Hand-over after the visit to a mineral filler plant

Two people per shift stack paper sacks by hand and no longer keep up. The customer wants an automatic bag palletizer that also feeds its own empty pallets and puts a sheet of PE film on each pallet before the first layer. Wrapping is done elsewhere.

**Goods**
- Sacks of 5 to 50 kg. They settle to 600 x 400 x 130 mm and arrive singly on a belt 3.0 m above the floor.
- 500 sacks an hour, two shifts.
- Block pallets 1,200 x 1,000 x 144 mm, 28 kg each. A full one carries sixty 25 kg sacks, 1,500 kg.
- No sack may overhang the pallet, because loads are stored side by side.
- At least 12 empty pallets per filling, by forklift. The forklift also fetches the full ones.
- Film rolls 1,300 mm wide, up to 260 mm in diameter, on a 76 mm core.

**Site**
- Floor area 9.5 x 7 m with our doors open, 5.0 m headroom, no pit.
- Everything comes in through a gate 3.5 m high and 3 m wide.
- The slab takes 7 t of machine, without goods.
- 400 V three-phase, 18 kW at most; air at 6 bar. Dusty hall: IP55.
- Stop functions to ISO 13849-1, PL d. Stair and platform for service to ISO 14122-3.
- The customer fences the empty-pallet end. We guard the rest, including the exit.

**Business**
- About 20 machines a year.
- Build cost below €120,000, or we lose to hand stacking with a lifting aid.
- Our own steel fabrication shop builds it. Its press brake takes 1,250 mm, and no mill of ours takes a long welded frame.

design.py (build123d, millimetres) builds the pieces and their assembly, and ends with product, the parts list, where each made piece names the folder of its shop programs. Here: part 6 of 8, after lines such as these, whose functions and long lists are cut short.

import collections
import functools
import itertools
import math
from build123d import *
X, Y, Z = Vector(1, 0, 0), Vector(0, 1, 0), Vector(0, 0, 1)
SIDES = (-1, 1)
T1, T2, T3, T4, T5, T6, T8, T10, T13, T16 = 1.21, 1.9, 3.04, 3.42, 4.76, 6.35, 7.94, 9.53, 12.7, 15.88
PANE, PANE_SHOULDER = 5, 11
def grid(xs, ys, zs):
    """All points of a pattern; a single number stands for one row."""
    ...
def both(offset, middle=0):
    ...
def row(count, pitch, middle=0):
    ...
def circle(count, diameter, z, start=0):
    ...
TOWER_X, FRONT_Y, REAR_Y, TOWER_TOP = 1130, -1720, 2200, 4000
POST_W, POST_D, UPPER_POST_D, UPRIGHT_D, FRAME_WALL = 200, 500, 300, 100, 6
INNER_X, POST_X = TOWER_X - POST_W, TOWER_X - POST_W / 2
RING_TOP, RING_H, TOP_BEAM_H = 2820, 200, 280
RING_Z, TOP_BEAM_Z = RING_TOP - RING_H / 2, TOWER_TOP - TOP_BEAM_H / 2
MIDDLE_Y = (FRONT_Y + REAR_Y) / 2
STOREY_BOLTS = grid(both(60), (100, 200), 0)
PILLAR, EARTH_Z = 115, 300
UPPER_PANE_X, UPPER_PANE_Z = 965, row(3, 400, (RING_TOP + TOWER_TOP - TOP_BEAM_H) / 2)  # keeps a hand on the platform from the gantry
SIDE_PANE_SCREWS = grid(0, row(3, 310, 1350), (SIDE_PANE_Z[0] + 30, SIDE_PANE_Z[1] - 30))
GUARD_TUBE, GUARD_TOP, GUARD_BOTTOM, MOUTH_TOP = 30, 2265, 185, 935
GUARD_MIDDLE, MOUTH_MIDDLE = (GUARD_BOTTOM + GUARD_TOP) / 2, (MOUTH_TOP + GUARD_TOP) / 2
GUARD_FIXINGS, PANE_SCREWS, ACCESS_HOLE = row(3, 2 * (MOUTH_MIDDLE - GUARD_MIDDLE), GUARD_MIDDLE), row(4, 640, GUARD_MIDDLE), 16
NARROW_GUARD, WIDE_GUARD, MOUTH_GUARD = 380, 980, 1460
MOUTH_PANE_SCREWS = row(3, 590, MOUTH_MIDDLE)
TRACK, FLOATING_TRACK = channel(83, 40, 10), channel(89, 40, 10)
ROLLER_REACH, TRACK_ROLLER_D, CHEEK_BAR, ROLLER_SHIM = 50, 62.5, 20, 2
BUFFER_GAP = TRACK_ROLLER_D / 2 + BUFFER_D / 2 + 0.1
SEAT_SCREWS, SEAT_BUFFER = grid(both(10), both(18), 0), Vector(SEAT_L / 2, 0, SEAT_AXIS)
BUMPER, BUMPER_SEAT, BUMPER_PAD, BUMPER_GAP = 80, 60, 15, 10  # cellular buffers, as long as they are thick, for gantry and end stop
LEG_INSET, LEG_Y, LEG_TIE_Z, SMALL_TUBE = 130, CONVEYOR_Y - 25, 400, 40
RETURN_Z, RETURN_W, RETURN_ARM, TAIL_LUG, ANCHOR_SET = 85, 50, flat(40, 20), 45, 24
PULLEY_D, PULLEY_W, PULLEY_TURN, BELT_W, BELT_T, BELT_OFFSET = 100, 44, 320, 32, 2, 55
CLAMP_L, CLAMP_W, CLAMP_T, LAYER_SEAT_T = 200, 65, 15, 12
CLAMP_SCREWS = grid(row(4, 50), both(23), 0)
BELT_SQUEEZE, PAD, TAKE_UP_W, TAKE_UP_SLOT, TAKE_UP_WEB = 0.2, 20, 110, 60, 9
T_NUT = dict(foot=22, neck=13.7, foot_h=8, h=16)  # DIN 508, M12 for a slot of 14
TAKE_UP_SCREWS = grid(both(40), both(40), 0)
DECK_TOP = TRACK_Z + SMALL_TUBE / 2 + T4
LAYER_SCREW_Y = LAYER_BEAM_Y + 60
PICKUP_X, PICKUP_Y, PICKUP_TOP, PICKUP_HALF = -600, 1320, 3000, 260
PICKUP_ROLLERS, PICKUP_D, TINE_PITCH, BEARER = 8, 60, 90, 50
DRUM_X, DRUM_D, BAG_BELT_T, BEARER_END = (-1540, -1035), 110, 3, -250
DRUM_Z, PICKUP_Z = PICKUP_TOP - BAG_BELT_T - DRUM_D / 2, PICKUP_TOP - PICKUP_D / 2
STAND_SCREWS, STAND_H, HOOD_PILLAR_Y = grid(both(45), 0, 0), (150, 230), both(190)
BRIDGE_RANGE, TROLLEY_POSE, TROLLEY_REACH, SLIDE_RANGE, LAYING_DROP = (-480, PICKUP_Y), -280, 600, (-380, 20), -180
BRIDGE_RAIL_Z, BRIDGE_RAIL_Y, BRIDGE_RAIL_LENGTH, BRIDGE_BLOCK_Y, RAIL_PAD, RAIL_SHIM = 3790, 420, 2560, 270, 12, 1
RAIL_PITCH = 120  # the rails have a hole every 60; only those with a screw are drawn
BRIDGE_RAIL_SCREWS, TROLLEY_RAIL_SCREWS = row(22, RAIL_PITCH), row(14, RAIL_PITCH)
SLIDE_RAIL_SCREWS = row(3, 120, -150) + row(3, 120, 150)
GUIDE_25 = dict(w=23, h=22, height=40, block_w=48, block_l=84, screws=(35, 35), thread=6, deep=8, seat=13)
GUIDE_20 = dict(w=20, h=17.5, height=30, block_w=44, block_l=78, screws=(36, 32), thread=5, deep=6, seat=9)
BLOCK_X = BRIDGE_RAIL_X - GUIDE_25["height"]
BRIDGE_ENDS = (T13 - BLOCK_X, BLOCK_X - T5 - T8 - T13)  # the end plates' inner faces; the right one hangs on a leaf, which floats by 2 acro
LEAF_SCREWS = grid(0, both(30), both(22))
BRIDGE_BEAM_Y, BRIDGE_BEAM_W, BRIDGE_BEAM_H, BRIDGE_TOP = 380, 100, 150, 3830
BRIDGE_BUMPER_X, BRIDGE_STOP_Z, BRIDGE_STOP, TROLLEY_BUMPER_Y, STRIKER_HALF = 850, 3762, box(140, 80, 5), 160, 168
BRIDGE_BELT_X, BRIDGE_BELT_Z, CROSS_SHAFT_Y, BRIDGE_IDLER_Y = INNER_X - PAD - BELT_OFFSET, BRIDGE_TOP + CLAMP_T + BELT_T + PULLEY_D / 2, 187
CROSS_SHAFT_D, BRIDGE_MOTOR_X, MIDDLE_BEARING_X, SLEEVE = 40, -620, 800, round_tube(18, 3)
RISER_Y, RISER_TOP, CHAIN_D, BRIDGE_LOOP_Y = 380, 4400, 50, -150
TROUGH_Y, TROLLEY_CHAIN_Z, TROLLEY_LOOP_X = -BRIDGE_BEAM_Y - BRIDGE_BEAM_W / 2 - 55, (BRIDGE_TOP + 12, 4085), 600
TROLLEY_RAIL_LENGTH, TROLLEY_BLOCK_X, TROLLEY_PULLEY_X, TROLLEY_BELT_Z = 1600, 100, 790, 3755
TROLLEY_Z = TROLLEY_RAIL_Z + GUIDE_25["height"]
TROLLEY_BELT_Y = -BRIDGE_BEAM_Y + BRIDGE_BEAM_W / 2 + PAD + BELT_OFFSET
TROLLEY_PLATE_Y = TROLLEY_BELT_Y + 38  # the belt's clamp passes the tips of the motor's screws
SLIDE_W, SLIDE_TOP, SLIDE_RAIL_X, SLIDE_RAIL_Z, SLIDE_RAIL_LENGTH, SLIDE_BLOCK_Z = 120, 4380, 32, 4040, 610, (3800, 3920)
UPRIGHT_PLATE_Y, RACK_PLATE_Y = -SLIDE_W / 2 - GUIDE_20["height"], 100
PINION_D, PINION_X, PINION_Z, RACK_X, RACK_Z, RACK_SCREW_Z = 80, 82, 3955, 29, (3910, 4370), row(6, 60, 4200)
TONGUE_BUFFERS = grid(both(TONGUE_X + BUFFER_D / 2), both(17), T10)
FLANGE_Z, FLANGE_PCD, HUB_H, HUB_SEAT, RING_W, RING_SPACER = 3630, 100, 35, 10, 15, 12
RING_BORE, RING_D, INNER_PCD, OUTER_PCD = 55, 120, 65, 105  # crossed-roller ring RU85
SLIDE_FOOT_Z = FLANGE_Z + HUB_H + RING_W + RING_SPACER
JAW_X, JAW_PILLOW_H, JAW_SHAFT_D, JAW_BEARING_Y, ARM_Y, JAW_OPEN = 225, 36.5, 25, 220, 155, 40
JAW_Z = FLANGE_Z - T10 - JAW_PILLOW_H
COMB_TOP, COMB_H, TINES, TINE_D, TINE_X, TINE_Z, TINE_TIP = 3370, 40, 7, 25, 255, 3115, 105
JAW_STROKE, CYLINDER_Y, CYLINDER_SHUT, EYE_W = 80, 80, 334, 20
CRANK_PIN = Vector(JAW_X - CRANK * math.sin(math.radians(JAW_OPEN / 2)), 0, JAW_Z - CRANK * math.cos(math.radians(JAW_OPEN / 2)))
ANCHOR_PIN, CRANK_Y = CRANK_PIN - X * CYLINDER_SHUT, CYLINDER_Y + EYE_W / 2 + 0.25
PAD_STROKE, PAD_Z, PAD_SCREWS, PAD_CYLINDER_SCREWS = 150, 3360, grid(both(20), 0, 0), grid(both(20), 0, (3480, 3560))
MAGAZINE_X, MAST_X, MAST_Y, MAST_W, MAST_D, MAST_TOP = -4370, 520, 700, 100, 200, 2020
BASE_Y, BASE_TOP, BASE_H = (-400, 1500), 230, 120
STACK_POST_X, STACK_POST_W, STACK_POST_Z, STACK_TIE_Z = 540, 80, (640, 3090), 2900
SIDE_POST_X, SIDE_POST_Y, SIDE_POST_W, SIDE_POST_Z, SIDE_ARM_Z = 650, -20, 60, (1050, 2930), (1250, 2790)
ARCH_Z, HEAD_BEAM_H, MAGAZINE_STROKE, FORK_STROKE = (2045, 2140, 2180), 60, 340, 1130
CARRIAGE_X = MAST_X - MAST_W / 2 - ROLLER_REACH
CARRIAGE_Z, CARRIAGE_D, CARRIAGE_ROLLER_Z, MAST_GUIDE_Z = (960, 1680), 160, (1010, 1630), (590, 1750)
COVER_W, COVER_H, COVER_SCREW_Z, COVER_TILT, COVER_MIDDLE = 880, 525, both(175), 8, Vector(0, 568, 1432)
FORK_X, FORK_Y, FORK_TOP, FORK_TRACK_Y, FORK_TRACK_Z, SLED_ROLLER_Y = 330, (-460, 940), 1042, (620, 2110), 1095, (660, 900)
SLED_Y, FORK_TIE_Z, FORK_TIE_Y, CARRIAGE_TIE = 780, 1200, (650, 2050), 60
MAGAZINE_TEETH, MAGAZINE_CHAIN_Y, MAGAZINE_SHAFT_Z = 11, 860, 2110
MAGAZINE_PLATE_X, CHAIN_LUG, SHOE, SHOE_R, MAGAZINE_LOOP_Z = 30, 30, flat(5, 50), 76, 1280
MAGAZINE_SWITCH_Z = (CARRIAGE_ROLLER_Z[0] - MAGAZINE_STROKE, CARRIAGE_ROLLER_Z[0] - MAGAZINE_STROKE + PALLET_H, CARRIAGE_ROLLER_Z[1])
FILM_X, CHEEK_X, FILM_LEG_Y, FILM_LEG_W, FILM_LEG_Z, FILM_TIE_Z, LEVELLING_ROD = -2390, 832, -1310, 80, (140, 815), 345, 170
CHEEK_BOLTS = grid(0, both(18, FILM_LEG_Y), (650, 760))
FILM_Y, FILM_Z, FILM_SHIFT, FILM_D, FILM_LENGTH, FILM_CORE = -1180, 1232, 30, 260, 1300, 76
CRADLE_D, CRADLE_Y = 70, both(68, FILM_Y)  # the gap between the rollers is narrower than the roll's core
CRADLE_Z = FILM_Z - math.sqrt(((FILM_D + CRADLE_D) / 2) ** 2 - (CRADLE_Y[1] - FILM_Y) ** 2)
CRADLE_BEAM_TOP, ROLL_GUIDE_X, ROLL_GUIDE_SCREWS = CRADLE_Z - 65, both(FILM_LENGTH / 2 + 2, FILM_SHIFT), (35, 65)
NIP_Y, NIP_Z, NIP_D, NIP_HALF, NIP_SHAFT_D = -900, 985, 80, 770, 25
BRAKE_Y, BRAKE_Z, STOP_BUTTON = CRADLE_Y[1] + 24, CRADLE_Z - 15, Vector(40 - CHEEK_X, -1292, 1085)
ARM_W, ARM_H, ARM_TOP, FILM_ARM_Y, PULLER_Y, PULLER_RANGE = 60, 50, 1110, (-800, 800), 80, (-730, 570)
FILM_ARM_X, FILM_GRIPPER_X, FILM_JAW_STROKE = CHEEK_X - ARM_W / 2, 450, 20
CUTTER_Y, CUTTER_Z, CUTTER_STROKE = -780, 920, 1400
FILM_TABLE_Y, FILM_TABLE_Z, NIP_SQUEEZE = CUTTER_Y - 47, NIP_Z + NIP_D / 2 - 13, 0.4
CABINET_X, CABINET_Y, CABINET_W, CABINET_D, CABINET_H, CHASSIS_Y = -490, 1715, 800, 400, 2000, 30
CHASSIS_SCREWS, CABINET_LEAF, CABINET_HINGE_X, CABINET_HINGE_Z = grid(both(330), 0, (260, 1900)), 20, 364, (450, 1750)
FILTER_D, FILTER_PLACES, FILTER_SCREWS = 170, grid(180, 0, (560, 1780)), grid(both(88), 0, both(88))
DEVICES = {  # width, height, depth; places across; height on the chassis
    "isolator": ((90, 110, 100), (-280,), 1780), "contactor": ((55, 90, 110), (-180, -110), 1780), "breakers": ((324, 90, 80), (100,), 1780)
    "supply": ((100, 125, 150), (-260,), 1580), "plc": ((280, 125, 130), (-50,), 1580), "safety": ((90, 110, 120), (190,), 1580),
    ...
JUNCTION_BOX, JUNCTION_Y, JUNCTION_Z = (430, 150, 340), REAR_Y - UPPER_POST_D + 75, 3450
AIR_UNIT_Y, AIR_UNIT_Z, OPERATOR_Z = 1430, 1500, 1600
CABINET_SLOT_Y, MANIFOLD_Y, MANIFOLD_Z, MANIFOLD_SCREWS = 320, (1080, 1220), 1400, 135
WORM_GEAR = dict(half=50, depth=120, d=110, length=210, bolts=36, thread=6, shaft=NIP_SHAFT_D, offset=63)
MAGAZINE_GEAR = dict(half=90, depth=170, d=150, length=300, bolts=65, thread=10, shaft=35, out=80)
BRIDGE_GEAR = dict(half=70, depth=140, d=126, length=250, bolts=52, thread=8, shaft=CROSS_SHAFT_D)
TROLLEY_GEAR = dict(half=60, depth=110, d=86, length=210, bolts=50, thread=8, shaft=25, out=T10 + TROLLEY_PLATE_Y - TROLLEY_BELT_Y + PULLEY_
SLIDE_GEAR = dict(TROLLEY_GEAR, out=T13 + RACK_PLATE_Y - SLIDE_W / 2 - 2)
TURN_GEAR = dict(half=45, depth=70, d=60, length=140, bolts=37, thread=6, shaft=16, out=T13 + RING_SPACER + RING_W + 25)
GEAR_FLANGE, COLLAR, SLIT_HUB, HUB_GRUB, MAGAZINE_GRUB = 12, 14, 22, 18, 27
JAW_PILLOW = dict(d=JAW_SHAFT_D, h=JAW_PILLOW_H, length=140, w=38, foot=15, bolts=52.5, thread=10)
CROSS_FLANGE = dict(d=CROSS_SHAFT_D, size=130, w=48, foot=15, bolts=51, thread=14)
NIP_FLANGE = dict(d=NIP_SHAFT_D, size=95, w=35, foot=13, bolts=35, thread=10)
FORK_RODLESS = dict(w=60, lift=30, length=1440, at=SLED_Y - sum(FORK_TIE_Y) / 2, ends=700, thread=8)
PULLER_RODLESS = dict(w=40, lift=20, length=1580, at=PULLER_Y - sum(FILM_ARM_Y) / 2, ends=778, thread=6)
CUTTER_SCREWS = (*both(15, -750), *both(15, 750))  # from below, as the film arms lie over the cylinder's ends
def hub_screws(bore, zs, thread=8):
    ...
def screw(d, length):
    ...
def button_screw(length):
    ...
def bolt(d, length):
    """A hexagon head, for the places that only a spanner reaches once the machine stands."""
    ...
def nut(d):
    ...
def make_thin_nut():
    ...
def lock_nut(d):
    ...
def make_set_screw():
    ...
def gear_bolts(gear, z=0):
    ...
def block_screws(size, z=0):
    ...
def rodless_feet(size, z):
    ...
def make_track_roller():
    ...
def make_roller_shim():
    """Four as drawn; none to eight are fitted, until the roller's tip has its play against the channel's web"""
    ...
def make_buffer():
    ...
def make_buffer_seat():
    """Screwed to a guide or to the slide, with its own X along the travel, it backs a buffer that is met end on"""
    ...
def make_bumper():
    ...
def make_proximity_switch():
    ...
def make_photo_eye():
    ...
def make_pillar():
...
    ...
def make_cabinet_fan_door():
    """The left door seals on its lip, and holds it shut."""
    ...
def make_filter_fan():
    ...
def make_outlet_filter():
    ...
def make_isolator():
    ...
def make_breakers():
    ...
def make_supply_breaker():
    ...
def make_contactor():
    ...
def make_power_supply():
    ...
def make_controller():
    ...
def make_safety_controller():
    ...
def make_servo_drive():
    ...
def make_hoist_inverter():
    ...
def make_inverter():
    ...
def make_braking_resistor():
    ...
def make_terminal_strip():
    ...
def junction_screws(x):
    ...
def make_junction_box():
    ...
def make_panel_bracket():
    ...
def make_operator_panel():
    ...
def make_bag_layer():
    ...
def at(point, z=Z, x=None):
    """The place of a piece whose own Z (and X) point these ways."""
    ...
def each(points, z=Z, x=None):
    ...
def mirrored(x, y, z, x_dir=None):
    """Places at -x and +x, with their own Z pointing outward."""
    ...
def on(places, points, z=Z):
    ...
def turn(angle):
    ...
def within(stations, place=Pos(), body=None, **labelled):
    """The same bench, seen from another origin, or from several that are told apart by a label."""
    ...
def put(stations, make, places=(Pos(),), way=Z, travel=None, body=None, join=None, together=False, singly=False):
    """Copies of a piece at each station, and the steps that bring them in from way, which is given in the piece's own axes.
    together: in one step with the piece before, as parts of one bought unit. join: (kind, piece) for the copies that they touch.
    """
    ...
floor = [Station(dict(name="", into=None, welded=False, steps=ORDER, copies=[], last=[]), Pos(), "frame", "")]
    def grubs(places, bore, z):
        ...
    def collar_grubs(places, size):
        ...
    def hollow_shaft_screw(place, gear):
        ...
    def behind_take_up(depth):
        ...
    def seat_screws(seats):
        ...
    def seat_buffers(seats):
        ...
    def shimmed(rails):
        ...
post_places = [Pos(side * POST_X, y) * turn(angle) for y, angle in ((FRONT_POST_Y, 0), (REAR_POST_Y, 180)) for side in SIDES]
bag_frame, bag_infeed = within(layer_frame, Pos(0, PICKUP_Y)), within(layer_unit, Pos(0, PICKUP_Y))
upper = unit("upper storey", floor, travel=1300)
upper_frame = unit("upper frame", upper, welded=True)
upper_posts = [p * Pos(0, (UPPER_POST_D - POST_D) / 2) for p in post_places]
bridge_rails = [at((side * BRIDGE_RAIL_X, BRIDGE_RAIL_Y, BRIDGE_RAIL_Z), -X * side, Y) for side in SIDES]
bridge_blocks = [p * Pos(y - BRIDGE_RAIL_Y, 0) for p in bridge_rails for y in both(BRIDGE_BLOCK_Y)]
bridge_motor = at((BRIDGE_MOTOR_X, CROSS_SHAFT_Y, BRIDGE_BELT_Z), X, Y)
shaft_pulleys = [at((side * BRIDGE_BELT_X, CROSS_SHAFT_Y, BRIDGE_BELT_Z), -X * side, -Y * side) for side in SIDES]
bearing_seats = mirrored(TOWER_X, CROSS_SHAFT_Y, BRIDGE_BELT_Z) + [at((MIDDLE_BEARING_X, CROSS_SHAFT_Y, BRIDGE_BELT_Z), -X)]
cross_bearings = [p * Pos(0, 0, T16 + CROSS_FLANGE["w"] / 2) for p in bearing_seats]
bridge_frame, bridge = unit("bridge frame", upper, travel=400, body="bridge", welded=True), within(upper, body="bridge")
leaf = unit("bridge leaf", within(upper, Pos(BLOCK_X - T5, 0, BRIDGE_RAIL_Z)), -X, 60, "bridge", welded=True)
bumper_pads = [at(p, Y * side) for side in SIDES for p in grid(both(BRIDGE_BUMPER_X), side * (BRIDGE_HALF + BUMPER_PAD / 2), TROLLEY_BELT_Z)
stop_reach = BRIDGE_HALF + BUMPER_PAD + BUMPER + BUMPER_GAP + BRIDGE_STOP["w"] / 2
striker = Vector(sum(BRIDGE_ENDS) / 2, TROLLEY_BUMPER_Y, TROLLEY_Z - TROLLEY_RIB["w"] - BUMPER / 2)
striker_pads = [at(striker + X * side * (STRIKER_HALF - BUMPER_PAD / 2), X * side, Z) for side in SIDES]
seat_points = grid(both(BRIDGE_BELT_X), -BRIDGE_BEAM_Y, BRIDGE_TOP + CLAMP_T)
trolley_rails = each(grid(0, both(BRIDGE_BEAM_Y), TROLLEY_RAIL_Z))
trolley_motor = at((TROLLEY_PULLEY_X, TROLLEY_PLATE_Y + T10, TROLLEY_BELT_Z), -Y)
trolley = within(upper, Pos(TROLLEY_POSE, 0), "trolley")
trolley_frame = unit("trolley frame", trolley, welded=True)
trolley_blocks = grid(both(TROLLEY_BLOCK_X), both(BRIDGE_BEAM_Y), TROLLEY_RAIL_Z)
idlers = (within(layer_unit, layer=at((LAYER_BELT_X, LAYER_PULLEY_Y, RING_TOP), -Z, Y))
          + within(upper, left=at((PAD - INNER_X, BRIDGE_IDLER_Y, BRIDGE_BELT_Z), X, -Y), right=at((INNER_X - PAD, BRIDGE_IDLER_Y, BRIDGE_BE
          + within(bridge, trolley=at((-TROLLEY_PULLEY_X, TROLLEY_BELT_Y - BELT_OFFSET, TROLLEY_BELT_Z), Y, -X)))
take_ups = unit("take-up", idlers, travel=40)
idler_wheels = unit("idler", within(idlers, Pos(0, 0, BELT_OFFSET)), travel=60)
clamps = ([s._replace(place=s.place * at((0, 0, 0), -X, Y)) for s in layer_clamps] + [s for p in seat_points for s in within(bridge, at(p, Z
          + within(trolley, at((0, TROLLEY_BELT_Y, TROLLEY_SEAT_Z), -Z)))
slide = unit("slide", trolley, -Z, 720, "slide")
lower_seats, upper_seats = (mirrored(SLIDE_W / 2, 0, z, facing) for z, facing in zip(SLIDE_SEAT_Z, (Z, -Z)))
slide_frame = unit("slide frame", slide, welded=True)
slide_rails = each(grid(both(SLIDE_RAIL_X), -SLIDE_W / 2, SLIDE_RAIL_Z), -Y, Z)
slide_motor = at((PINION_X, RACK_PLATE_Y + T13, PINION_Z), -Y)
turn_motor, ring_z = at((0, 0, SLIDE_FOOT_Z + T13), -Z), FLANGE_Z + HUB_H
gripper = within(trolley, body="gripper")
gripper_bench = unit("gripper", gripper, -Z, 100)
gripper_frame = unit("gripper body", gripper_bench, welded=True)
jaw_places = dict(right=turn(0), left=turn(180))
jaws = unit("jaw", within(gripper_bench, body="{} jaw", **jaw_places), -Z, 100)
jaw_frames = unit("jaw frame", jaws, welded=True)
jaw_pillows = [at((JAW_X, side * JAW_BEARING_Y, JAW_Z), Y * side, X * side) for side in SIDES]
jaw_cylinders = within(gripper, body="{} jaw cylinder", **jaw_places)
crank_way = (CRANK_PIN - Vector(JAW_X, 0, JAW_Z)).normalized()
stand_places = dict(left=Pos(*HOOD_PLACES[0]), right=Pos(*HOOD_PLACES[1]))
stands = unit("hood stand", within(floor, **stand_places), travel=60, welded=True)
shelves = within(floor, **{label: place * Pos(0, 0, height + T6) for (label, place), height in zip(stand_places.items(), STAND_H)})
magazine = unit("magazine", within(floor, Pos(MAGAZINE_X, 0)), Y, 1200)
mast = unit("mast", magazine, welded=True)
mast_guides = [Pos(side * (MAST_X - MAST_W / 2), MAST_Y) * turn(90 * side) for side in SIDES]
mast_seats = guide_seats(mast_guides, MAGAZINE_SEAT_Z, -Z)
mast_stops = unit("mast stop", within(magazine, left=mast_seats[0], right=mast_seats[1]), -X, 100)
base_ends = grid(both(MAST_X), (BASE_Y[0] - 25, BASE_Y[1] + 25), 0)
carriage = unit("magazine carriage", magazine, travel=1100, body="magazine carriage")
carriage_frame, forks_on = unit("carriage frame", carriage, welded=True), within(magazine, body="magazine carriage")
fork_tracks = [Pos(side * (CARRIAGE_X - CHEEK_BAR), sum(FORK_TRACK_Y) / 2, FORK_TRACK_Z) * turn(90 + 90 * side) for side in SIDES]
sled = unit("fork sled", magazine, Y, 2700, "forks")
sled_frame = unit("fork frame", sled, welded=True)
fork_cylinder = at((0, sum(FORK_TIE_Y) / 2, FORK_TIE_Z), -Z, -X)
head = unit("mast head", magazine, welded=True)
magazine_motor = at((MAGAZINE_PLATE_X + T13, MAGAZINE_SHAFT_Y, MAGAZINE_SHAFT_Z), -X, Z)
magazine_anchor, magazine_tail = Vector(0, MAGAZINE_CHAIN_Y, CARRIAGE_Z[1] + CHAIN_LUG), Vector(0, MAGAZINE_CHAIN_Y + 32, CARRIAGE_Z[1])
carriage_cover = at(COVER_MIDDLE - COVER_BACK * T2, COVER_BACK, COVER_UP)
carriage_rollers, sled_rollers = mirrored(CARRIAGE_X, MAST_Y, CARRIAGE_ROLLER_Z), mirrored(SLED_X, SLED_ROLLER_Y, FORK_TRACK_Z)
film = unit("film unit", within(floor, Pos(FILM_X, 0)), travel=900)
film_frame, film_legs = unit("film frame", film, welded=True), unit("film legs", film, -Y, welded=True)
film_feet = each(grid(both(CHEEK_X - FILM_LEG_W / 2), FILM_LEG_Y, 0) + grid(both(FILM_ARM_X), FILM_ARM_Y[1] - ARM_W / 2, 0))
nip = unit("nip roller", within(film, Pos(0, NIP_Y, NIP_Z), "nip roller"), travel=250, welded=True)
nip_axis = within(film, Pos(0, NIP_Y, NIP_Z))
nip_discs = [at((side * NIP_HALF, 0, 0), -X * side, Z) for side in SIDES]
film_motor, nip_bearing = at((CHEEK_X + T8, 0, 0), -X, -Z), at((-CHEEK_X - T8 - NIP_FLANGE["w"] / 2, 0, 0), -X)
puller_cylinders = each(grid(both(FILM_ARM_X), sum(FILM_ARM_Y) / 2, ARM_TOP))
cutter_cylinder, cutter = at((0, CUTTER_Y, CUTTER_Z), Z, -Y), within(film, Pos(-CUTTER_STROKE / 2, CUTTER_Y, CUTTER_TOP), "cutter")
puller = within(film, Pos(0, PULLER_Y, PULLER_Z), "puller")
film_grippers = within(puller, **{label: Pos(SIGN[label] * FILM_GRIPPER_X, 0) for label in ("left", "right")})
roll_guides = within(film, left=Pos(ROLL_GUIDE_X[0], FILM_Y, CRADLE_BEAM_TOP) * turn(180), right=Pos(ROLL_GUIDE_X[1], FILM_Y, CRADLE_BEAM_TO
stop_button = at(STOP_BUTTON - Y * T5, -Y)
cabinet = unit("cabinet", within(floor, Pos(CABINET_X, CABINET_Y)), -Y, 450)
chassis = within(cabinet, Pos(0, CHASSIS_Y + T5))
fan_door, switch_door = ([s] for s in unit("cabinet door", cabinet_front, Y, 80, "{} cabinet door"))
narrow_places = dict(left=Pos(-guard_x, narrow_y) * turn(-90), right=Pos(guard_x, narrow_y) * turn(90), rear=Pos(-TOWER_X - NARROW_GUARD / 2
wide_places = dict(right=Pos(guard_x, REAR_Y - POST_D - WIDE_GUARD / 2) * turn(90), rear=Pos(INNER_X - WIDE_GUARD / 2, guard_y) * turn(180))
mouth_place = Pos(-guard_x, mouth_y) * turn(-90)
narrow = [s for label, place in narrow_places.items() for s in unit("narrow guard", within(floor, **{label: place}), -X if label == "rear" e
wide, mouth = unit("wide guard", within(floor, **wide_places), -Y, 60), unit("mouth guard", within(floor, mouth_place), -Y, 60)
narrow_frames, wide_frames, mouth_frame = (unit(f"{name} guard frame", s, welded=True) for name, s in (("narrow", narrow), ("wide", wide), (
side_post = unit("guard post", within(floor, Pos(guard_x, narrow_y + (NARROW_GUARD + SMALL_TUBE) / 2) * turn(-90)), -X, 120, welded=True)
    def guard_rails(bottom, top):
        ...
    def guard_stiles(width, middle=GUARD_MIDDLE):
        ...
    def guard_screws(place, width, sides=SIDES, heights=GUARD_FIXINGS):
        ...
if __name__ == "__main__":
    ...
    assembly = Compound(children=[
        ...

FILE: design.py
        *put(bag_infeed, make_motor_roller_axle, [at((PICKUP_ROLLER_X[0], 0, PICKUP_Z), Y)], -Y, 70),  # Motor roller axle
        *put(bag_infeed, make_motor_roller, [at((PICKUP_ROLLER_X[0], 0, PICKUP_Z), Y)], body="pickup roller 0", together=True),  # Motor roller
        *put(bag_infeed, make_pickup_axle, each(grid(PICKUP_ROLLER_X[1:], 0, PICKUP_Z), Y), -Y, 70),  # Pickup axle
        *put(bag_infeed, make_pickup_roller, each(grid(PICKUP_ROLLER_X[1:], 0, PICKUP_Z), Y), body="pickup roller {1}", together=True),  # Pickup roller
        *put(bag_infeed, make_roller_belt, [at((x + TINE_PITCH / 2, GROOVE_Y * (-1) ** k, PICKUP_Z), Y) for k, x in enumerate(PICKUP_ROLLER_X[:-1])], None),  # Roller belt
        *put(bag_infeed, screw(8, 16), [at((x, side * (PICKUP_HALF + T6), PICKUP_Z), Y * side) for side in SIDES for x in PICKUP_ROLLER_X]),  # Screw M8x16
        *put(bag_infeed, make_photo_eye, [at((BEARER_END + 10 + T5, 0, PICKUP_TOP + 40), X)]),  # Photo eye
        *put(floor, screw(10, 25), each(grid(both(POST_X), both(LAYER_SCREW_Y), RING_TOP + 4)), travel=85),  # Screw M10x25
        *put(floor, make_bag_layer, [Pos(0, 0, DECK_TOP)], travel=500, body="layer"),  # Bag layer

        *put(upper_frame, make_storey_foot, [p * Pos(0, 0, RING_TOP) for p in post_places]),  # Storey foot
        *put(upper_frame, make_upper_post, upper_posts[:2]),  # Upper post
        *put(upper_frame, make_junction_post, [Pos(upper_posts[2].position)]),  # Junction post
        *put(upper_frame, make_platform_side_post, [Pos(upper_posts[3].position)]),  # Platform side post
        *put(upper_frame, make_top_cap, [p * Pos(0, 0, TOWER_TOP - T5) for p in upper_posts]),  # Top cap
        *put(upper_frame, make_top_side_beam, each(grid(both(POST_X), MIDDLE_Y, TOP_BEAM_Z)), travel=290),  # Top side beam
        *put(upper_frame, make_top_cross_beam, each(grid(0, (FRONT_Y + POST_W / 2, REAR_Y - POST_W / 2), TOP_BEAM_Z)), travel=290),  # Top cross beam
        *put(upper_frame, make_beam_sleeve, on(mirrored(TOWER_X, BRIDGE_IDLER_Y, BRIDGE_BELT_Z), TAKE_UP_SCREWS), travel=POST_W + 10),  # Beam sleeve
        *put(upper_frame, make_bridge_rail_pad, shimmed(bridge_rails)),  # Bridge rail pad
        *put(upper_frame, make_bridge_stop, [Pos(0, y + end * stop_reach, BRIDGE_STOP_Z) * turn(angle) for angle in (0, 180) for end, y in zip(SIDES, BRIDGE_RANGE)], -X),  # Bridge stop
        *put(upper_frame, make_torque_plate, [Pos(BRIDGE_MOTOR_X, CROSS_SHAFT_Y, BRIDGE_BELT_Z)]),  # Torque plate
        *put(upper_frame, make_end_bearing_plate, bearing_seats[:2]),  # End bearing plate
        *put(upper_frame, make_middle_bearing_plate, bearing_seats[2:]),  # Middle bearing plate
        *put(upper, make_rail_shim, on(bridge_rails, grid(row(len(BRIDGE_RAIL_SCREWS) // 2, 2 * RAIL_PITCH), 0, 0))),  # Rail shim
        *put(upper, make_bridge_rail, bridge_rails),  # Bridge rail
        *put(upper, screw(6, 25), on(bridge_rails, grid(BRIDGE_RAIL_SCREWS, 0, GUIDE_25["seat"]))),  # Screw M6x25
        *put(upper, make_gantry_block, bridge_blocks[::2], -X, BRIDGE_RAIL_LENGTH / 2 - BRIDGE_RAIL_Y - BRIDGE_BLOCK_Y + 50, "bridge"),  # Gantry block
        *put(upper, make_gantry_block, bridge_blocks[1::2], X, BRIDGE_RAIL_LENGTH / 2 + BRIDGE_RAIL_Y - BRIDGE_BLOCK_Y + 50, "bridge"),  # Gantry block
        *put(upper, make_bridge_motor, [bridge_motor], Y),  # Bridge motor
        *put(upper, make_bridge_motor_shaft, [bridge_motor], body="cross shaft", together=True),  # Bridge motor shaft
        *put(upper, screw(8, 25), on([bridge_motor], gear_bolts(BRIDGE_GEAR, T10))),  # Screw M8x25
        *put(upper, make_cross_shaft_bearing, cross_bearings),  # Cross shaft bearing
        *put(upper, make_cross_shaft_ring, cross_bearings, body="cross shaft", together=True),  # Cross shaft ring
        *put(upper, screw(14, 30), on(cross_bearings, gear_bolts(CROSS_FLANGE, CROSS_FLANGE["foot"] - CROSS_FLANGE["w"] / 2)), travel=90, singly=True),  # Screw M14x30
        *put(upper, make_shaft_pulley, shaft_pulleys, Y, body="cross shaft"),  # Shaft pulley
        *put(upper, make_cross_shaft, [Pos(0, CROSS_SHAFT_Y, BRIDGE_BELT_Z)], X, 2450, "cross shaft", ("clamp", make_shaft_pulley)),  # Cross shaft
        *put(upper, screw(8, 30), on(shaft_pulleys, hub_screws(CROSS_SHAFT_D, (PULLEY_W + SLIT_HUB) / 2), Y), travel=520, body="cross shaft", singly=True),  # Screw M8x30
        *put(upper, screw(8, 30), hollow_shaft_screw(bridge_motor, BRIDGE_GEAR), body="cross shaft"),  # Screw M8x30
        *put(upper, make_set_screw, collar_grubs(cross_bearings, CROSS_FLANGE), body="cross shaft"),  # Set screw
        *put(upper, make_bearing_cap, cross_bearings[:2], join=("press", make_cross_shaft_bearing)),  # Bearing cap
        *put(leaf, make_bridge_leaf),  # Bridge leaf
        *put(leaf, make_leaf_packer, [Pos(-T8, 0)], -X),  # Leaf packer
        *put(bridge, button_screw(12), on(bridge_blocks[2:], block_screws(GUIDE_25, GUIDE_25["height"] + T5))),  # Button screw M6x12
        *put(bridge_frame, make_bridge_beam, each(grid(0, both(BRIDGE_BEAM_Y), BRIDGE_TOP - BRIDGE_BEAM_H / 2))),  # Bridge beam
        *put(bridge_frame, make_bridge_end_plate, [Pos(-BLOCK_X, 0, BRIDGE_RAIL_Z)], -X),  # Bridge end plate
        *put(bridge_frame, make_bridge_end_plate, [Pos(BRIDGE_ENDS[1], 0, BRIDGE_RAIL_Z)], X),  # Bridge end plate
        *put(bridge_frame, make_bumper_pad, bumper_pads),  # Bumper pad
        *put(bridge_frame, make_trolley_rail_pad, shimmed(trolley_rails)),  # Trolley rail pad
        *put(bridge_frame, make_clamp_seat, each([p - Z * CLAMP_T / 2 for p in seat_points], Z, Y)),  # Clamp seat
        *put(bridge_frame, make_bridge_sleeve, on([idlers[3].place], [p - Z * (PAD + BRIDGE_BEAM_W) for p in TAKE_UP_SCREWS], -Z)),  # Bridge sleeve
        *put(bridge_frame, make_trolley_motor_plate, [Pos(TROLLEY_PULLEY_X, TROLLEY_PLATE_Y + T10, TROLLEY_BELT_Z)], -X),  # Trolley motor plate
        *put(bridge_frame, make_chain_riser, [Pos(-BLOCK_X - 6, RISER_Y)], -X),  # Chain riser
        *put(bridge_frame, make_chain_trough, [Pos(0, TROUGH_Y + 5, BRIDGE_TOP - 20)], -Y),  # Chain trough
        *put(bridge_frame, make_chain_shelf, [Pos(-BLOCK_X - 6, RISER_Y, RISER_TOP)]),  # Chain shelf
        *put(bridge, screw(6, 20), on(bridge_blocks[:2], block_screws(GUIDE_25, GUIDE_25["height"] + T13))),  # Screw M6x20
        *put(bridge, bolt(8, 25), each([p + Vector(BRIDGE_ENDS[1], 0, BRIDGE_RAIL_Z) for p in LEAF_SCREWS], -X)),  # Bolt M8x25
        *put(bridge, make_trolley_motor, [trolley_motor * turn(90)], -Z, 80),  # Trolley motor
        *put(bridge, make_trolley_motor_shaft, [trolley_motor], body="trolley pulley", together=True),  # Trolley motor shaft
        *put(bridge, screw(8, 25), on([trolley_motor], gear_bolts(TROLLEY_GEAR, -GEAR_FLANGE), -Z), singly=True),  # Screw M8x25
        *put(bridge, make_keyed_pulley, [trolley_motor * Pos(0, 0, TROLLEY_PLATE_Y + T10 - TROLLEY_BELT_Y)], travel=48, body="trolley pulley"),  # Keyed pulley
        *put(bridge, make_set_screw, grubs([trolley_motor], 25, TROLLEY_PLATE_Y + T10 - TROLLEY_BELT_Y), travel=50, body="trolley pulley"),  # Set screw
        *put(take_ups[1:], make_take_up, [Pos(0, 0, -PAD / 2)]),  # Take up
        *put(take_ups, make_slot_nut, [Pos(0, 0, -TAKE_UP_WEB)], -Z),  # Slot nut
        *put(take_ups, lock_nut(8), [at((-TAKE_UP_W / 2, 0, -PAD / 2), -X)]),  # Lock nut M8
        *put(take_ups, bolt(8, 60), [at((-T_NUT["foot"] / 2 - 60, 0, -PAD / 2), -X)]),  # Bolt M8x60
        *put(idlers[1:3], screw(10, 220), behind_take_up(POST_W), travel=240),  # Screw M10x220
        *put(idlers[3:], screw(10, 120), behind_take_up(BRIDGE_BEAM_W)),  # Screw M10x120
        *put(idlers[1:], make_idler_pin),  # Idler pin
        *put(idler_wheels[1:], make_idler, body="{} idler"),  # Idler
        *put(idler_wheels[1:], make_idler_outer_ring, travel=40, body="{} idler", join=("press", make_idler)),  # Idler outer ring
        *put(idler_wheels[1:], make_idler_inner_ring, together=True),  # Idler inner ring
        *put(idlers[1:], make_washer, [Pos(0, 0, IDLER_PIN_END)], travel=20),  # Washer
        *put(idlers[1:], screw(12, 80), [Pos(0, 0, IDLER_PIN_END + 2.5)]),  # Screw M12x80
        *put(bridge, make_bumper, on(bumper_pads, [Z * BUMPER_PAD / 2])),  # Bumper
        *put(bridge, make_rail_shim, on(trolley_rails, grid(row(len(TROLLEY_RAIL_SCREWS) // 2, 2 * RAIL_PITCH), 0, 0))),  # Rail shim
        *put(bridge, make_trolley_rail, trolley_rails),  # Trolley rail
        *put(bridge, screw(6, 25), on(trolley_rails, grid(TROLLEY_RAIL_SCREWS, 0, GUIDE_25["seat"]))),  # Screw M6x25
        *put(trolley, make_gantry_block, each(trolley_blocks[:2]), X, TROLLEY_RAIL_LENGTH / 2 - TROLLEY_POSE + TROLLEY_BLOCK_X + 50),  # Gantry block
        *put(trolley, make_gantry_block, each(trolley_blocks[2:]), X, TROLLEY_RAIL_LENGTH / 2 - TROLLEY_POSE - TROLLEY_BLOCK_X + 50),  # Gantry block
        *put(trolley_frame, make_trolley_plate, [Pos(0, 0, TROLLEY_Z)]),  # Trolley plate
        *put(trolley_frame, make_trolley_rib, each(grid(both(TROLLEY_BLOCK_X), 0, TROLLEY_Z - TROLLEY_RIB["w"] / 2)), -Z),  # Trolley rib
        *put(trolley_frame, make_striker, [Pos(striker)], -Z),  # Striker
        *put(trolley_frame, make_bumper_pad, striker_pads),  # Bumper pad
        *put(trolley_frame, make_clamp_hanger, [at((-sum(HANGER_Z) / 2, 20 - BRIDGE_BEAM_Y, SHELF_Z - HANGER_L / 2), X, Z)], X),  # Clamp hanger
        *put(trolley_frame, make_chain_shelf, [Pos(0, 20 - BRIDGE_BEAM_Y, SHELF_Z) * turn(90)]),  # Chain shelf
        *put(trolley_frame, make_trolley_upright, [Pos(0, UPRIGHT_PLATE_Y)]),  # Trolley upright
        *put(trolley_frame, make_trolley_gusset, each(grid(both(70), UPRIGHT_PLATE_Y - T13, TROLLEY_Z + T10))),  # Trolley gusset
        *put(trolley_frame, make_pinion_plate, [Pos(PINION_X, RACK_PLATE_Y + T13, PINION_Z)]),  # Pinion plate
        *put(trolley_frame, make_clamp_hanger, [Pos(0, TROLLEY_BELT_Y)], -Z),  # Clamp hanger
        *put(trolley_frame, make_clamp_seat, [Pos(0, TROLLEY_BELT_Y, TROLLEY_SEAT_Z + CLAMP_T / 2)], -Z),  # Clamp seat
        *put(trolley, screw(6, 16), on(each(trolley_blocks), block_screws(GUIDE_25, GUIDE_25["height"] + T10))),  # Screw M6x16
        *put(trolley, make_bumper, on(striker_pads, [Z * BUMPER_PAD / 2])),  # Bumper
        *put(upper, make_bridge_belt, each(grid(both(BRIDGE_BELT_X), (CROSS_SHAFT_Y + BRIDGE_IDLER_Y) / 2, BRIDGE_BELT_Z), X, Y), None),  # Bridge belt
        *put(bridge, make_trolley_belt, [at((0, TROLLEY_BELT_Y, TROLLEY_BELT_Z), Y)], None),  # Trolley belt
        *put(clamps[2:], make_belt_clamp, travel=12),  # Belt clamp
        *put(clamps[2:], bolt(8, 25), each([p + Z * CLAMP_T for p in CLAMP_SCREWS])),  # Bolt M8x25
        *put(slide_frame, make_slide_foot, [Pos(0, 0, SLIDE_FOOT_Z)]),  # Slide foot
        *put(slide_frame, make_slide_tube),  # Slide tube
        *put(slide, make_turn_motor, [turn_motor], -Z, 800),  # Turn motor
        *put(slide, make_turn_motor_shaft, [turn_motor], body="gripper", together=True),  # Turn motor shaft
        *put(slide, screw(6, 20), on([turn_motor], gear_bolts(TURN_GEAR, -GEAR_FLANGE), -Z), travel=720, singly=True),  # Screw M6x20
        *put(slide, make_ring_spacer, [Pos(0, 0, ring_z + RING_W)], -Z, 60),  # Ring spacer
        *put(slide, make_turn_outer_ring, [Pos(0, 0, ring_z)], -Z, 60),  # Turn outer ring
        *put(slide, make_turn_inner_ring, [Pos(0, 0, ring_z)], body="gripper", together=True),  # Turn inner ring
        *put(slide, screw(5, 35), each(circle(8, OUTER_PCD, ring_z, 22.5), -Z)),  # Screw M5x35
        *put(slide, make_gripper_hub, [Pos(0, 0, FLANGE_Z)], -Z, body="gripper"),  # Gripper hub
        *put(slide, screw(5, 35), each(circle(8, INNER_PCD, FLANGE_Z + HUB_SEAT, 22.5), -Z), body="gripper"),  # Screw M5x35
        *put(slide, make_dowel, [Pos(DOWEL + Z * (FLANGE_Z - 8))], -Z, body="gripper", join=("press", make_gripper_hub)),  # Dowel
        *put(slide, make_slide_rail, slide_rails),  # Slide rail
        *put(slide, screw(5, 18), on(slide_rails, grid(SLIDE_RAIL_SCREWS, 0, GUIDE_20["seat"]))),  # Screw M5x18
        *put(slide, make_slide_block, each(grid(both(SLIDE_RAIL_X), -SLIDE_W / 2, SLIDE_BLOCK_Z), -Y, Z), X, SLIDE_RAIL_LENGTH, "trolley"),  # Slide block
        *put(slide, make_buffer_seat, lower_seats),  # Buffer seat
        *put(slide, screw(6, 25), seat_screws(lower_seats)),  # Screw M6x25
        *put(slide, make_buffer, seat_buffers(lower_seats)),  # Buffer
        *put(trolley, screw(5, 18), each(slide_block_screws(UPRIGHT_PLATE_Y - T13), -Y), singly=True),  # Screw M5x18
        *put(trolley, make_buffer, each([p + Z * TROLLEY_Z for p in TONGUE_BUFFERS])),  # Buffer
        *put(trolley, make_buffer_seat, upper_seats, body="slide"),  # Buffer seat
        *put(trolley, screw(6, 25), seat_screws(upper_seats), body="slide"),  # Screw M6x25
        *put(trolley, make_rack, [Pos(0, SLIDE_W / 2)], travel=520, body="slide"),  # Rack
        *put(trolley, make_pinion, [slide_motor * Pos(0, 0, SLIDE_GEAR["out"] - 24)], body="pinion", together=True),  # Pinion
        *put(trolley, screw(6, 25), each(grid(RACK_X, SLIDE_W / 2 + 17, RACK_SCREW_Z), Y), body="slide"),  # Screw M6x25
        *put(trolley, make_slide_motor, [slide_motor * turn(90)], -Z, 70),  # Slide motor
        *put(trolley, make_slide_motor_shaft, [slide_motor], body="pinion", together=True),  # Slide motor shaft
        *put(trolley, make_set_screw, grubs([slide_motor], SLIDE_GEAR["shaft"], SLIDE_GEAR["out"] - 30.5), body="pinion"),  # Set screw
        *put(trolley, screw(8, 25), on([slide_motor], gear_bolts(SLIDE_GEAR, -GEAR_FLANGE), -Z), travel=420, singly=True),  # Screw M8x25
        *put(gripper_frame, make_gripper_plate, [Pos(0, 0, FLANGE_Z - T10)]),  # Gripper plate
        *put(gripper_frame, make_cylinder_lug, [p * Pos(ANCHOR_PIN + Y * (CRANK_Y + T13)) for p in jaw_places.values()], -Z),  # Cylinder lug
        *put(gripper_frame, make_pad_bracket, [Pos(0, 24 + T8)], -Z),  # Pad bracket
        *put(jaw_frames, make_jaw_shaft, [Pos(JAW_X, 0, JAW_Z)]),  # Jaw shaft
        *put(jaw_frames, make_crank, [at((JAW_X, CRANK_Y + T13, JAW_Z), crank_way.cross(Y), crank_way)], Y, 180),  # Crank
        *put(jaw_frames, make_jaw_arm, [Pos(JAW_X, side * ARM_Y, JAW_Z) * turn(90 - 90 * side) for side in SIDES], Y, 130),  # Jaw arm
        *put(jaw_frames, make_comb_bar, [Pos((JAW_X + TINE_X) / 2, 0, COMB_TOP - COMB_H / 2)], -Z),  # Comb bar
        *put(jaw_frames, make_tine, each(grid(TINE_X, row(TINES, TINE_PITCH), TINE_Z)), -Z),  # Tine
        *put(jaws, make_jaw_pillow_block, jaw_pillows, body="gripper"),  # Jaw pillow block
        *put(jaws, make_jaw_bearing_ring, jaw_pillows, together=True),  # Jaw bearing ring
        *put(jaws, make_set_screw, collar_grubs(jaw_pillows, JAW_PILLOW)),  # Set screw
        *put(within(gripper_bench, **jaw_places), screw(10, 25), on(jaw_pillows, grid(both(JAW_PILLOW["bolts"]), JAW_PILLOW["foot"] - JAW_PILLOW["h"], 0), Y), singly=True),  # Screw M10x25
        *put(gripper, bolt(8, 25), each(circle(6, FLANGE_PCD, FLANGE_Z - T10), -Z)),  # Bolt M8x25
        *put(gripper, make_pad_cylinder, [Pos(0, 0, PAD_Z)], -Y, 40),  # Pad cylinder
        *put(gripper, make_pad_cylinder_rods, [Pos(0, 0, PAD_Z)], body="pad", together=True),  # Pad cylinder rods
        *put(gripper, screw(6, 16), each([p + Y * (24 + T8) for p in PAD_CYLINDER_SCREWS], Y)),  # Screw M6x16
        *put(jaw_cylinders, make_jaw_cylinder, [Pos(ANCHOR_PIN + Y * CYLINDER_Y)], (-Z).rotate(Axis.Y, 6), 200),  # Jaw cylinder
        *put(jaw_cylinders, make_jaw_cylinder_rod, [Pos(ANCHOR_PIN + Y * CYLINDER_Y)], body="{} jaw rod", together=True),  # Jaw cylinder rod

        *put(jaw_cylinders, make_shoulder_screw, [at(ANCHOR_PIN + Y * CRANK_Y, -Y)], body="gripper"),  # Shoulder screw
        *put(jaw_cylinders, make_shoulder_screw, [at(CRANK_PIN + Y * CRANK_Y, -Y)], body="{} jaw"),  # Shoulder screw
        *put(gripper, make_pad_plate, [Pos(0, 0, PAD_Z - T5)], -Z, 30, "pad"),  # Pad plate
        *put(gripper, screw(6, 16), each([p + Z * (PAD_Z - T5) for p in PAD_SCREWS], -Z), body="pad"),  # Screw M6x16
        *put(gripper, make_pad_rubber, [Pos(0, 0, PAD_Z - T5 - 8)], -Z, 30, "pad", ("glue", make_pad_plate)),  # Pad rubber
        *put(upper, make_junction_box, [Pos(-INNER_X, JUNCTION_Y, JUNCTION_Z)], X),  # Junction box
        *put(upper, screw(8, 25), each([p + Vector(5 - INNER_X, JUNCTION_Y, JUNCTION_Z) for p in junction_screws(0)], X)),  # Screw M8x25
        *put(floor, screw(12, 25), on([p * Pos(0, 0, RING_TOP + T10) for p in post_places], STOREY_BOLTS)),  # Screw M12x25
        *put(floor, make_upper_pane, [Pos(0, REAR_Y)], Y),  # Upper pane
        *put(floor, make_pane_screw, each(grid(both(UPPER_PANE_X), REAR_Y + PANE, UPPER_PANE_Z), Y)),  # Pane screw
        *put(floor, make_side_pane, [Pos(TOWER_X, 0)], X),  # Side pane
        *put(floor, make_pane_screw, each([p + X * (TOWER_X + PANE) for p in SIDE_PANE_SCREWS], X)),  # Pane screw
        *put(stands, make_stand_foot),  # Stand foot
        *put(stands[:1], make_short_stand_post),  # Short stand post
        *put(stands[1:], make_tall_stand_post),  # Tall stand post
        *put(stands, make_shelf, lambda side: [Pos(0, 0, STAND_H[side > 0])]),  # Shelf
        *put(within(floor, stand_places["left"]), screw(8, 25), each([p + Z * T6 for p in STAND_SCREWS]), travel=STAND_H[0] + 50),  # Screw M8x25
        *put(within(floor, stand_places["right"]), screw(8, 16), each([p + Z * T6 for p in STAND_SCREWS]), travel=STAND_H[1] + 40),  # Screw M8x16
        *put(shelves[:1], make_valve_terminal, [turn(180)]),  # Valve terminal
        *put(shelves[1:], make_field_module),  # Field module
        *put(shelves, screw(6, 16), each(grid(0, both(MANIFOLD_SCREWS), 8))),  # Screw M6x16
        *put(shelves, make_pillar, each(grid(0, HOOD_PILLAR_Y, 0))),  # Pillar
        *put(shelves, make_hood, [at((0, 0, PILLAR + T2), -Z, Y)], -Z),  # Hood
        *put(shelves, button_screw(12), each(grid(0, HOOD_PILLAR_Y, PILLAR + T2))),  # Button screw M6x12

        *put(narrow_frames, make_guard_stile, guard_stiles(NARROW_GUARD)),  # Guard stile
        *put(narrow_frames, make_narrow_guard_rail, guard_rails(GUARD_BOTTOM, GUARD_TOP), Y),  # Narrow guard rail
        *put(narrow_frames[2:], make_panel_bracket, [Pos(0, -GUARD_TUBE / 2 - 3, OPERATOR_Z)], -Y),  # Panel bracket
        *put(narrow, make_narrow_pane, [Pos(0, GUARD_TUBE / 2)], Y),  # Narrow pane
        *put(narrow, make_pane_screw, each(pane_screws(NARROW_GUARD, PANE_SCREWS, GUARD_TUBE / 2 + PANE), Y)),  # Pane screw
        *put(wide_frames, make_guard_stile, guard_stiles(WIDE_GUARD)),  # Guard stile
        *put(wide_frames, make_wide_guard_rail, guard_rails(GUARD_BOTTOM, GUARD_TOP), Y),  # Wide guard rail
        *put(wide, make_wide_pane, [Pos(0, GUARD_TUBE / 2)], Y),  # Wide pane
        *put(wide, make_pane_screw, each(pane_screws(WIDE_GUARD, PANE_SCREWS, GUARD_TUBE / 2 + PANE), Y)),  # Pane screw
        *put(mouth_frame, make_mouth_stile, guard_stiles(MOUTH_GUARD, MOUTH_MIDDLE)),  # Mouth stile
        *put(mouth_frame, make_mouth_guard_rail, guard_rails(MOUTH_TOP, GUARD_TOP), Y),  # Mouth guard rail
        *put(mouth, make_mouth_pane, [Pos(0, GUARD_TUBE / 2)], Y),  # Mouth pane
        *put(mouth, make_pane_screw, each(pane_screws(MOUTH_GUARD, MOUTH_PANE_SCREWS, GUARD_TUBE / 2 + PANE), Y)),  # Pane screw
        *put(side_post, make_leg_foot),  # Leg foot
        *put(side_post, make_side_guard_post),  # Side guard post
        *put(floor, screw(6, 16), [p for label, sides in (("left", [1]), ("right", SIDES), ("rear", [1])) for p in guard_screws(narrow_places[label], NARROW_GUARD, sides)], travel=50),  # Screw M6x16
        *put(floor, screw(6, 16), [p for place in wide_places.values() for p in guard_screws(place, WIDE_GUARD)], travel=50),  # Screw M6x16
        *put(floor, screw(6, 16), guard_screws(mouth_place, MOUTH_GUARD, heights=GUARD_FIXINGS[1:]), travel=50),  # Screw M6x16
        *put(floor, lock_nut(6), guard_screws(narrow_places["left"], NARROW_GUARD, [-1], GUARD_FIXINGS[1:]), travel=40),  # Lock nut M6
        *put(floor, make_operator_panel, [narrow_places["rear"] * Pos(0, -GUARD_TUBE / 2 - 6, OPERATOR_Z)], -Y),  # Operator panel
        *put(floor, button_screw(12), on([narrow_places["rear"]], grid(both(145), -GUARD_TUBE / 2 - 11, OPERATOR_Z), -Y)),  # Button screw M6x12

        *put(mast, make_leg_foot, each(base_ends)),  # Leg foot
        *put(mast, make_base_leg, each(base_ends)),  # Base leg
        *put(mast, make_base_beam, each(grid(both(MAST_X), 0, BASE_TOP - BASE_H / 2))),  # Base beam
        *put(mast, make_base_tie, each(grid(0, (MAST_Y - 250, BASE_Y[1] - 200), BASE_TOP - BASE_H / 2))),  # Base tie
        *put(mast, make_mast, each(grid(both(MAST_X), MAST_Y, 0))),  # Mast
        *put(mast, make_mast_cap, each(grid(both(MAST_X), MAST_Y, MAST_TOP - T10))),  # Mast cap
        *put(mast, make_mast_guide, mast_guides, Y),  # Mast guide
        *put(mast, make_stack_post, each(grid(both(STACK_POST_X), STACK_POST_Y, 0)), -Y),  # Stack post
        *put(mast, make_stack_post_cap, each(grid(both(STACK_POST_X), STACK_POST_Y, STACK_POST_Z[1]))),  # Stack post cap
        *put(mast, make_stack_tie, [Pos(0, STACK_POST_Y, STACK_TIE_Z)], -Y, 70),  # Stack tie
        *put(mast, make_side_arm_stub, each(grid(0, STACK_POST_Y, SIDE_ARM_Z)), X),  # Side arm stub
        *put(mast, make_side_arm, each(grid(SIDE_POST_X + (SIDE_POST_W + SMALL_TUBE) / 2, 0, SIDE_ARM_Z)), X),  # Side arm
        *put(mast, make_side_post, [Pos(SIDE_POST_X, SIDE_POST_Y)], -X, 30),  # Side post
        *put(magazine, make_buffer, on(mast_guides, [(0, TRACK["wall"], CARRIAGE_ROLLER_Z[0] - MAGAZINE_STROKE - BUFFER_GAP)], Y)),  # Buffer
        *put(magazine, make_proximity_switch, on(mast_guides[1:], grid(TRACK["w"] / 2, 22, MAGAZINE_SWITCH_Z), X)),  # Proximity switch
        *put(carriage_frame, make_carriage_cheek, each(grid(both(CARRIAGE_X - CHEEK_BAR / 2), MAST_Y, 0))),  # Carriage cheek
        *put(carriage_frame, make_carriage_top_tie, [Pos(0, MAST_Y + 30, CARRIAGE_Z[1] - CARRIAGE_TIE / 2)]),  # Carriage top tie
        *put(carriage_frame, make_chain_lug, [Pos(magazine_anchor - Z * CHAIN_LUG / 2)]),  # Chain lug
        *put(carriage_frame, make_tail_lug, [Pos(magazine_tail)], -Z),  # Tail lug
        *put(carriage_frame, make_cover_wedge, each(grid(both(CARRIAGE_X - CHEEK_BAR / 2), 0, 0)), -Y),  # Cover wedge
        *put(carriage_frame, make_fork_track, fork_tracks, X),  # Fork track
        *put(carriage_frame, make_tie_stub, each(grid(both(CARRIAGE_X - CHEEK_BAR - 18), FORK_TIE_Y[1], 0))),  # Tie stub
        *put(carriage_frame, make_cylinder_tie, each(grid(0, FORK_TIE_Y, FORK_TIE_Z + CARRIAGE_TIE / 2))),  # Cylinder tie
        *put(carriage, make_roller_shim, carriage_rollers),  # Roller shim
        *put(carriage, make_track_roller, carriage_rollers),  # Track roller
        *put(carriage, make_thin_nut, [Pos(magazine_anchor)]),  # Thin nut
        *put(carriage, make_chain_anchor, [Pos(magazine_anchor + Z * ANCHOR_SET)]),  # Chain anchor
        *put(carriage, make_carriage_cover, [carriage_cover], -Z),  # Carriage cover
        *put(carriage, button_screw(12), on([carriage_cover], grid(COVER_SCREW_Z, both(CARRIAGE_X - CHEEK_BAR / 2), 0), -Z)),  # Button screw M6x12
        *put(mast_stops, make_buffer_seat),  # Buffer seat
        *put(mast_stops, make_buffer, [at(SEAT_BUFFER, X)]),  # Buffer
        *put(magazine, screw(6, 25), seat_screws(mast_seats)),  # Screw M6x25
        *put(sled_frame, make_fork, each(grid(both(FORK_X), 0, FORK_TOP - 25))),  # Fork
        *put(sled_frame, make_fork_tip, each(grid(both(FORK_X), FORK_Y[0], FORK_TOP - 25)), -Y),  # Fork tip
        *put(sled_frame, make_sled_cheek, each(grid(both(SLED_X - CHEEK_BAR / 2), SLED_Y, FORK_TOP + 50))),  # Sled cheek
        *put(sled_frame, make_sled_plate, [Pos(0, SLED_Y, SLED_TOP - 6)], travel=60),  # Sled plate
        *put(sled, make_roller_shim, sled_rollers),  # Roller shim
        *put(sled, make_track_roller, sled_rollers),  # Track roller
        *put(forks_on, make_buffer, [at((side * (CARRIAGE_X - CHEEK_BAR - TRACK["wall"]), SLED_ROLLER_Y[1] + FORK_STROKE + BUFFER_GAP, FORK_TRACK_Z), -X * side) for side in SIDES]),  # Buffer
        *put(forks_on, make_fork_cylinder, [fork_cylinder], Y, 1500),  # Fork cylinder
        *put(magazine, make_fork_slider, [fork_cylinder], body="forks", together=True),  # Fork slider
        *put(forks_on, screw(8, 30), on([fork_cylinder], rodless_feet(FORK_RODLESS, 10))),  # Screw M8x30
        *put(magazine, screw(8, 25), each(grid(0, both(25, SLED_Y), SLED_TOP - 12), -Z), body="forks"),  # Screw M8x25
        *put(head, make_head_beam, [Pos(0, MAST_Y, MAST_TOP + HEAD_BEAM_H / 2)]),  # Head beam
        *put(head, make_arch, [Pos(0, MAST_Y - MAST_D / 2 + 5)], -Y),  # Arch
        *put(head, make_magazine_motor_plate, [Pos(MAGAZINE_PLATE_X, MAGAZINE_SHAFT_Y, MAGAZINE_SHAFT_Z)], Y),  # Magazine motor plate
        *put(head, make_head_gusset, [Pos(MAGAZINE_PLATE_X, MAST_Y + MAST_D / 2 - 15, MAST_TOP + HEAD_BEAM_H)]),  # Head gusset
        *put(head, make_chain_shoe, [at((MAGAZINE_PLATE_X, MAGAZINE_SHAFT_Y, MAGAZINE_SHAFT_Z), X, -Z)], -Z),  # Chain shoe
        *put(magazine, screw(10, 25), on(each(grid(both(MAST_X), MAST_Y, MAST_TOP + 4)), HEAD_SCREWS), travel=80),  # Screw M10x25
        *put(magazine, make_magazine_motor, [magazine_motor], -Z, 80),  # Magazine motor
        *put(magazine, make_magazine_motor_shaft, [magazine_motor * turn(180)], body="magazine sprocket", together=True),  # Magazine motor shaft
        *put(magazine, screw(10, 30), on([magazine_motor], gear_bolts(MAGAZINE_GEAR, T13))),  # Screw M10x30
        *put(magazine, make_magazine_sprocket, [magazine_motor * turn(180) * Pos(0, 0, MAGAZINE_PLATE_X + T13)], body="magazine sprocket"),  # Magazine sprocket
        *put(magazine, make_set_screw, grubs([magazine_motor * turn(180)], MAGAZINE_GEAR["shaft"], MAGAZINE_PLATE_X + T13 + MAGAZINE_GRUB), travel=30, body="magazine sprocket"),  # Set screw

        *put(film_frame, make_left_cheek, [Pos(-CHEEK_X - T8, 0)]),  # Left cheek
        *put(film_frame, make_cradle_beam, [Pos(0, FILM_Y, CRADLE_BEAM_TOP - 40)], X),  # Cradle beam
        *put(film_frame, make_cutter_beam, [Pos(0, CUTTER_Y, CUTTER_Z - 25)], X),  # Cutter beam
        *put(film_frame, make_film_table, [Pos(0, FILM_TABLE_Y, FILM_TABLE_Z)], X),  # Film table
        *put(film_frame, make_right_cheek, [Pos(CHEEK_X, 0)], X),  # Right cheek
        *put(film_frame, make_film_arm, [p * Pos(0, 0, -ARM_H / 2) for p in puller_cylinders]),  # Film arm
        *put(film_frame, make_film_rear_beam, [Pos(0, FILM_ARM_Y[1] - ARM_W / 2, ARM_TOP - ARM_H / 2)]),  # Film rear beam
        *put(film_frame, make_film_rear_leg, each(grid(both(FILM_ARM_X), FILM_ARM_Y[1] - ARM_W / 2, 0)), -Z),  # Film rear leg
        *put(film_frame, make_leg_plug, each(grid(both(FILM_ARM_X), FILM_ARM_Y[1] - ARM_W / 2, FILM_LEG_Z[0])), -Z),  # Leg plug
        *put(film_frame, make_button_tab, [Pos(STOP_BUTTON)], -Y),  # Button tab
        *put(film_legs, make_film_front_leg, [Pos(side * (CHEEK_X - FILM_LEG_W / 2), FILM_LEG_Y) * turn(90 - 90 * side) for side in SIDES]),  # Film front leg
        *put(film_legs, make_leg_plug, each(grid(both(CHEEK_X - FILM_LEG_W / 2), FILM_LEG_Y, FILM_LEG_Z[0])), -Z),  # Leg plug
        *put(film_legs, make_film_tie, [Pos(0, FILM_LEG_Y, FILM_TIE_Z)], -Y, 70),  # Film tie
        *put(film, screw(10, 30), [at(p + X * side * (CHEEK_X + T8), X * side) for side in SIDES for p in CHEEK_BOLTS]),  # Screw M10x30
        *put(film, make_levelling_rod, on(film_feet, [Z * (LEVELLING_ROD + 1)]), -Z, 50),  # Levelling rod
        *put(film, make_thin_nut, on(film_feet, grid(0, 0, (FILM_LEG_Z[0] - 10, T13))), -Z, 160, singly=True),  # Thin nut
        *put(film, make_levelling_foot, film_feet, -Z, 30),  # Levelling foot
        *put(nip_axis, make_film_motor, [film_motor], -Z),  # Film motor
        *put(nip_axis, make_film_motor_shaft, [film_motor * turn(90)], body="nip roller", together=True),  # Film motor shaft
        *put(nip_axis, screw(6, 20), on([film_motor], gear_bolts(WORM_GEAR, T8))),  # Screw M6x20
        *put(nip, make_nip_tube, [at((0, 0, 0), X)]),  # Nip tube
        *put(nip, make_nip_disc, nip_discs, -Z),  # Nip disc
        *put(nip_axis, make_nip_shaft, way=-X, travel=1900, body="nip roller", join=("clamp", make_film_motor_shaft)),  # Nip shaft
        *put(nip_axis, screw(8, 30), hollow_shaft_screw(film_motor * turn(90), WORM_GEAR), body="nip roller"),  # Screw M8x30
        *put(nip_axis, make_set_screw, on(nip_discs, [(22.5, 0, -11)], X), body="nip roller"),  # Set screw
        *put(nip_axis, make_nip_bearing, [nip_bearing]),  # Nip bearing
        *put(nip_axis, make_nip_bearing_ring, [nip_bearing], body="nip roller", together=True),  # Nip bearing ring
        *put(nip_axis, make_set_screw, collar_grubs([nip_bearing], NIP_FLANGE), body="nip roller"),  # Set screw
        *put(nip_axis, screw(10, 25), on([nip_bearing], gear_bolts(NIP_FLANGE, NIP_FLANGE["foot"] - NIP_FLANGE["w"] / 2))),  # Screw M10x25
        *put(film, make_pressure_axle, [at((0, NIP_Y, PRESSURE_Z), X, Z)], X),  # Pressure axle
        *put(film, make_pressure_roller, [at((0, NIP_Y, PRESSURE_Z), X, Z)], body="pressure roller", together=True),  # Pressure roller
        *put(roll_guides, make_roll_guide),  # Roll guide
        *put(roll_guides, screw(6, 20), each(grid(ROLL_GUIDE_SCREWS, 0, 6))),  # Screw M6x20
        *put(film, make_cradle_axle, each(grid(0, CRADLE_Y, CRADLE_Z), X, Z), X, 100),  # Cradle axle
        *put(film, make_cradle_roller, each(grid(0, CRADLE_Y, CRADLE_Z), X, Z), body="cradle roller {1}", together=True),  # Cradle roller
        *put(film, screw(10, 25), mirrored(CHEEK_X + T8, CRADLE_Y, CRADLE_Z) + mirrored(CHEEK_X + T8, NIP_Y, PRESSURE_Z)),  # Screw M10x25
        *put(film, nut(10), [at((-CHEEK_X - T8, BRAKE_Y, BRAKE_Z), -X)]),  # Nut M10
        *put(film, make_brake_knob, [at((-CHEEK_X - T8, BRAKE_Y, BRAKE_Z), -X)]),  # Brake knob
        *put(film, make_stop_button, [stop_button]),  # Stop button
        *put(film, button_screw(12), on([stop_button], grid(0, both(44), 5))),  # Button screw M6x12
        *put(film, make_cutter_cylinder, [cutter_cylinder], -X, 400),  # Cutter cylinder
        *put(film, make_cutter_slider, [cutter_cylinder], body="cutter", together=True),  # Cutter slider
        *put(film, screw(6, 16), on([cutter_cylinder], grid(0, CUTTER_SCREWS, -3), -Z), travel=70),  # Screw M6x16
        *put(cutter, make_blade_holder, [Pos(0, 0, HOLDER_H / 2)]),  # Blade holder
        *put(cutter, screw(6, 25), each(grid(both(25), 0, HOLDER_H))),  # Screw M6x25
        *put(cutter, make_blade, [at((0, -10, 0), -Y)]),  # Blade
        *put(cutter, screw(5, 18), each([p - Y * (10 + T2) for p in BLADE_SCREWS], -Y)),  # Screw M5x18
        *put(film, make_puller_cylinder, puller_cylinders),  # Puller cylinder
        *put(film, make_puller_slider, puller_cylinders, body="puller", together=True),  # Puller slider
        *put(film, screw(6, 25), on(puller_cylinders, rodless_feet(PULLER_RODLESS, 10))),  # Screw M6x25
        *put(puller, make_puller_bar, [Pos(0, 0, 6)]),  # Puller bar
        *put(film_grippers, make_film_gripper, way=-Z),  # Film gripper
        *put(film_grippers, make_film_jaw, body="{} film jaw", together=True),  # Film jaw
        *put(puller, screw(6, 25), each(grid([*both(FILM_ARM_X), *both(FILM_GRIPPER_X)], both(25), 12))),  # Screw M6x25

        *put(cabinet, make_cabinet),  # Cabinet
        *put(cabinet, make_chassis, [Pos(0, CHASSIS_Y)], Y, 400),  # Chassis
        *put(chassis, screw(8, 16), each(CHASSIS_SCREWS, Y)),  # Screw M8x16
        *put(chassis, make_isolator, each(device_places("isolator")), Y),  # Isolator
        *put(chassis, make_breakers, each(device_places("breakers")), Y),  # Breakers
        *put(chassis, make_supply_breaker, each(device_places("supply breaker")), Y),  # Supply breaker
        *put(chassis, make_contactor, each(device_places("contactor")), Y),  # Contactor
        *put(chassis, make_power_supply, each(device_places("supply")), Y),  # Power supply
        *put(chassis, make_controller, each(device_places("plc")), Y),  # Controller
        *put(chassis, make_safety_controller, each(device_places("safety")), Y),  # Safety controller
        *put(chassis, make_servo_drive, each(device_places("servo")), Y),  # Servo drive
        *put(chassis, make_hoist_inverter, each(device_places("hoist")), Y),  # Hoist inverter
        *put(chassis, make_inverter, each(device_places("inverter")), Y),  # Inverter
        *put(chassis, make_braking_resistor, each(device_places("resistor")), Y),  # Braking resistor
        *put(chassis, make_terminal_strip, each(device_places("terminals")), Y),  # Terminal strip
        *put(chassis, screw(5, 8), each([p + Y * 3 for kind in DEVICES for p in device_screws(kind)], Y)),  # Screw M5x8
        *put(fan_door, make_cabinet_fan_door),  # Cabinet fan door
        *put(fan_door, make_filter_fan, [Pos(FILTER_PLACES[0])], Y),  # Filter fan
        *put(fan_door, make_outlet_filter, [Pos(FILTER_PLACES[1])], Y),  # Outlet filter
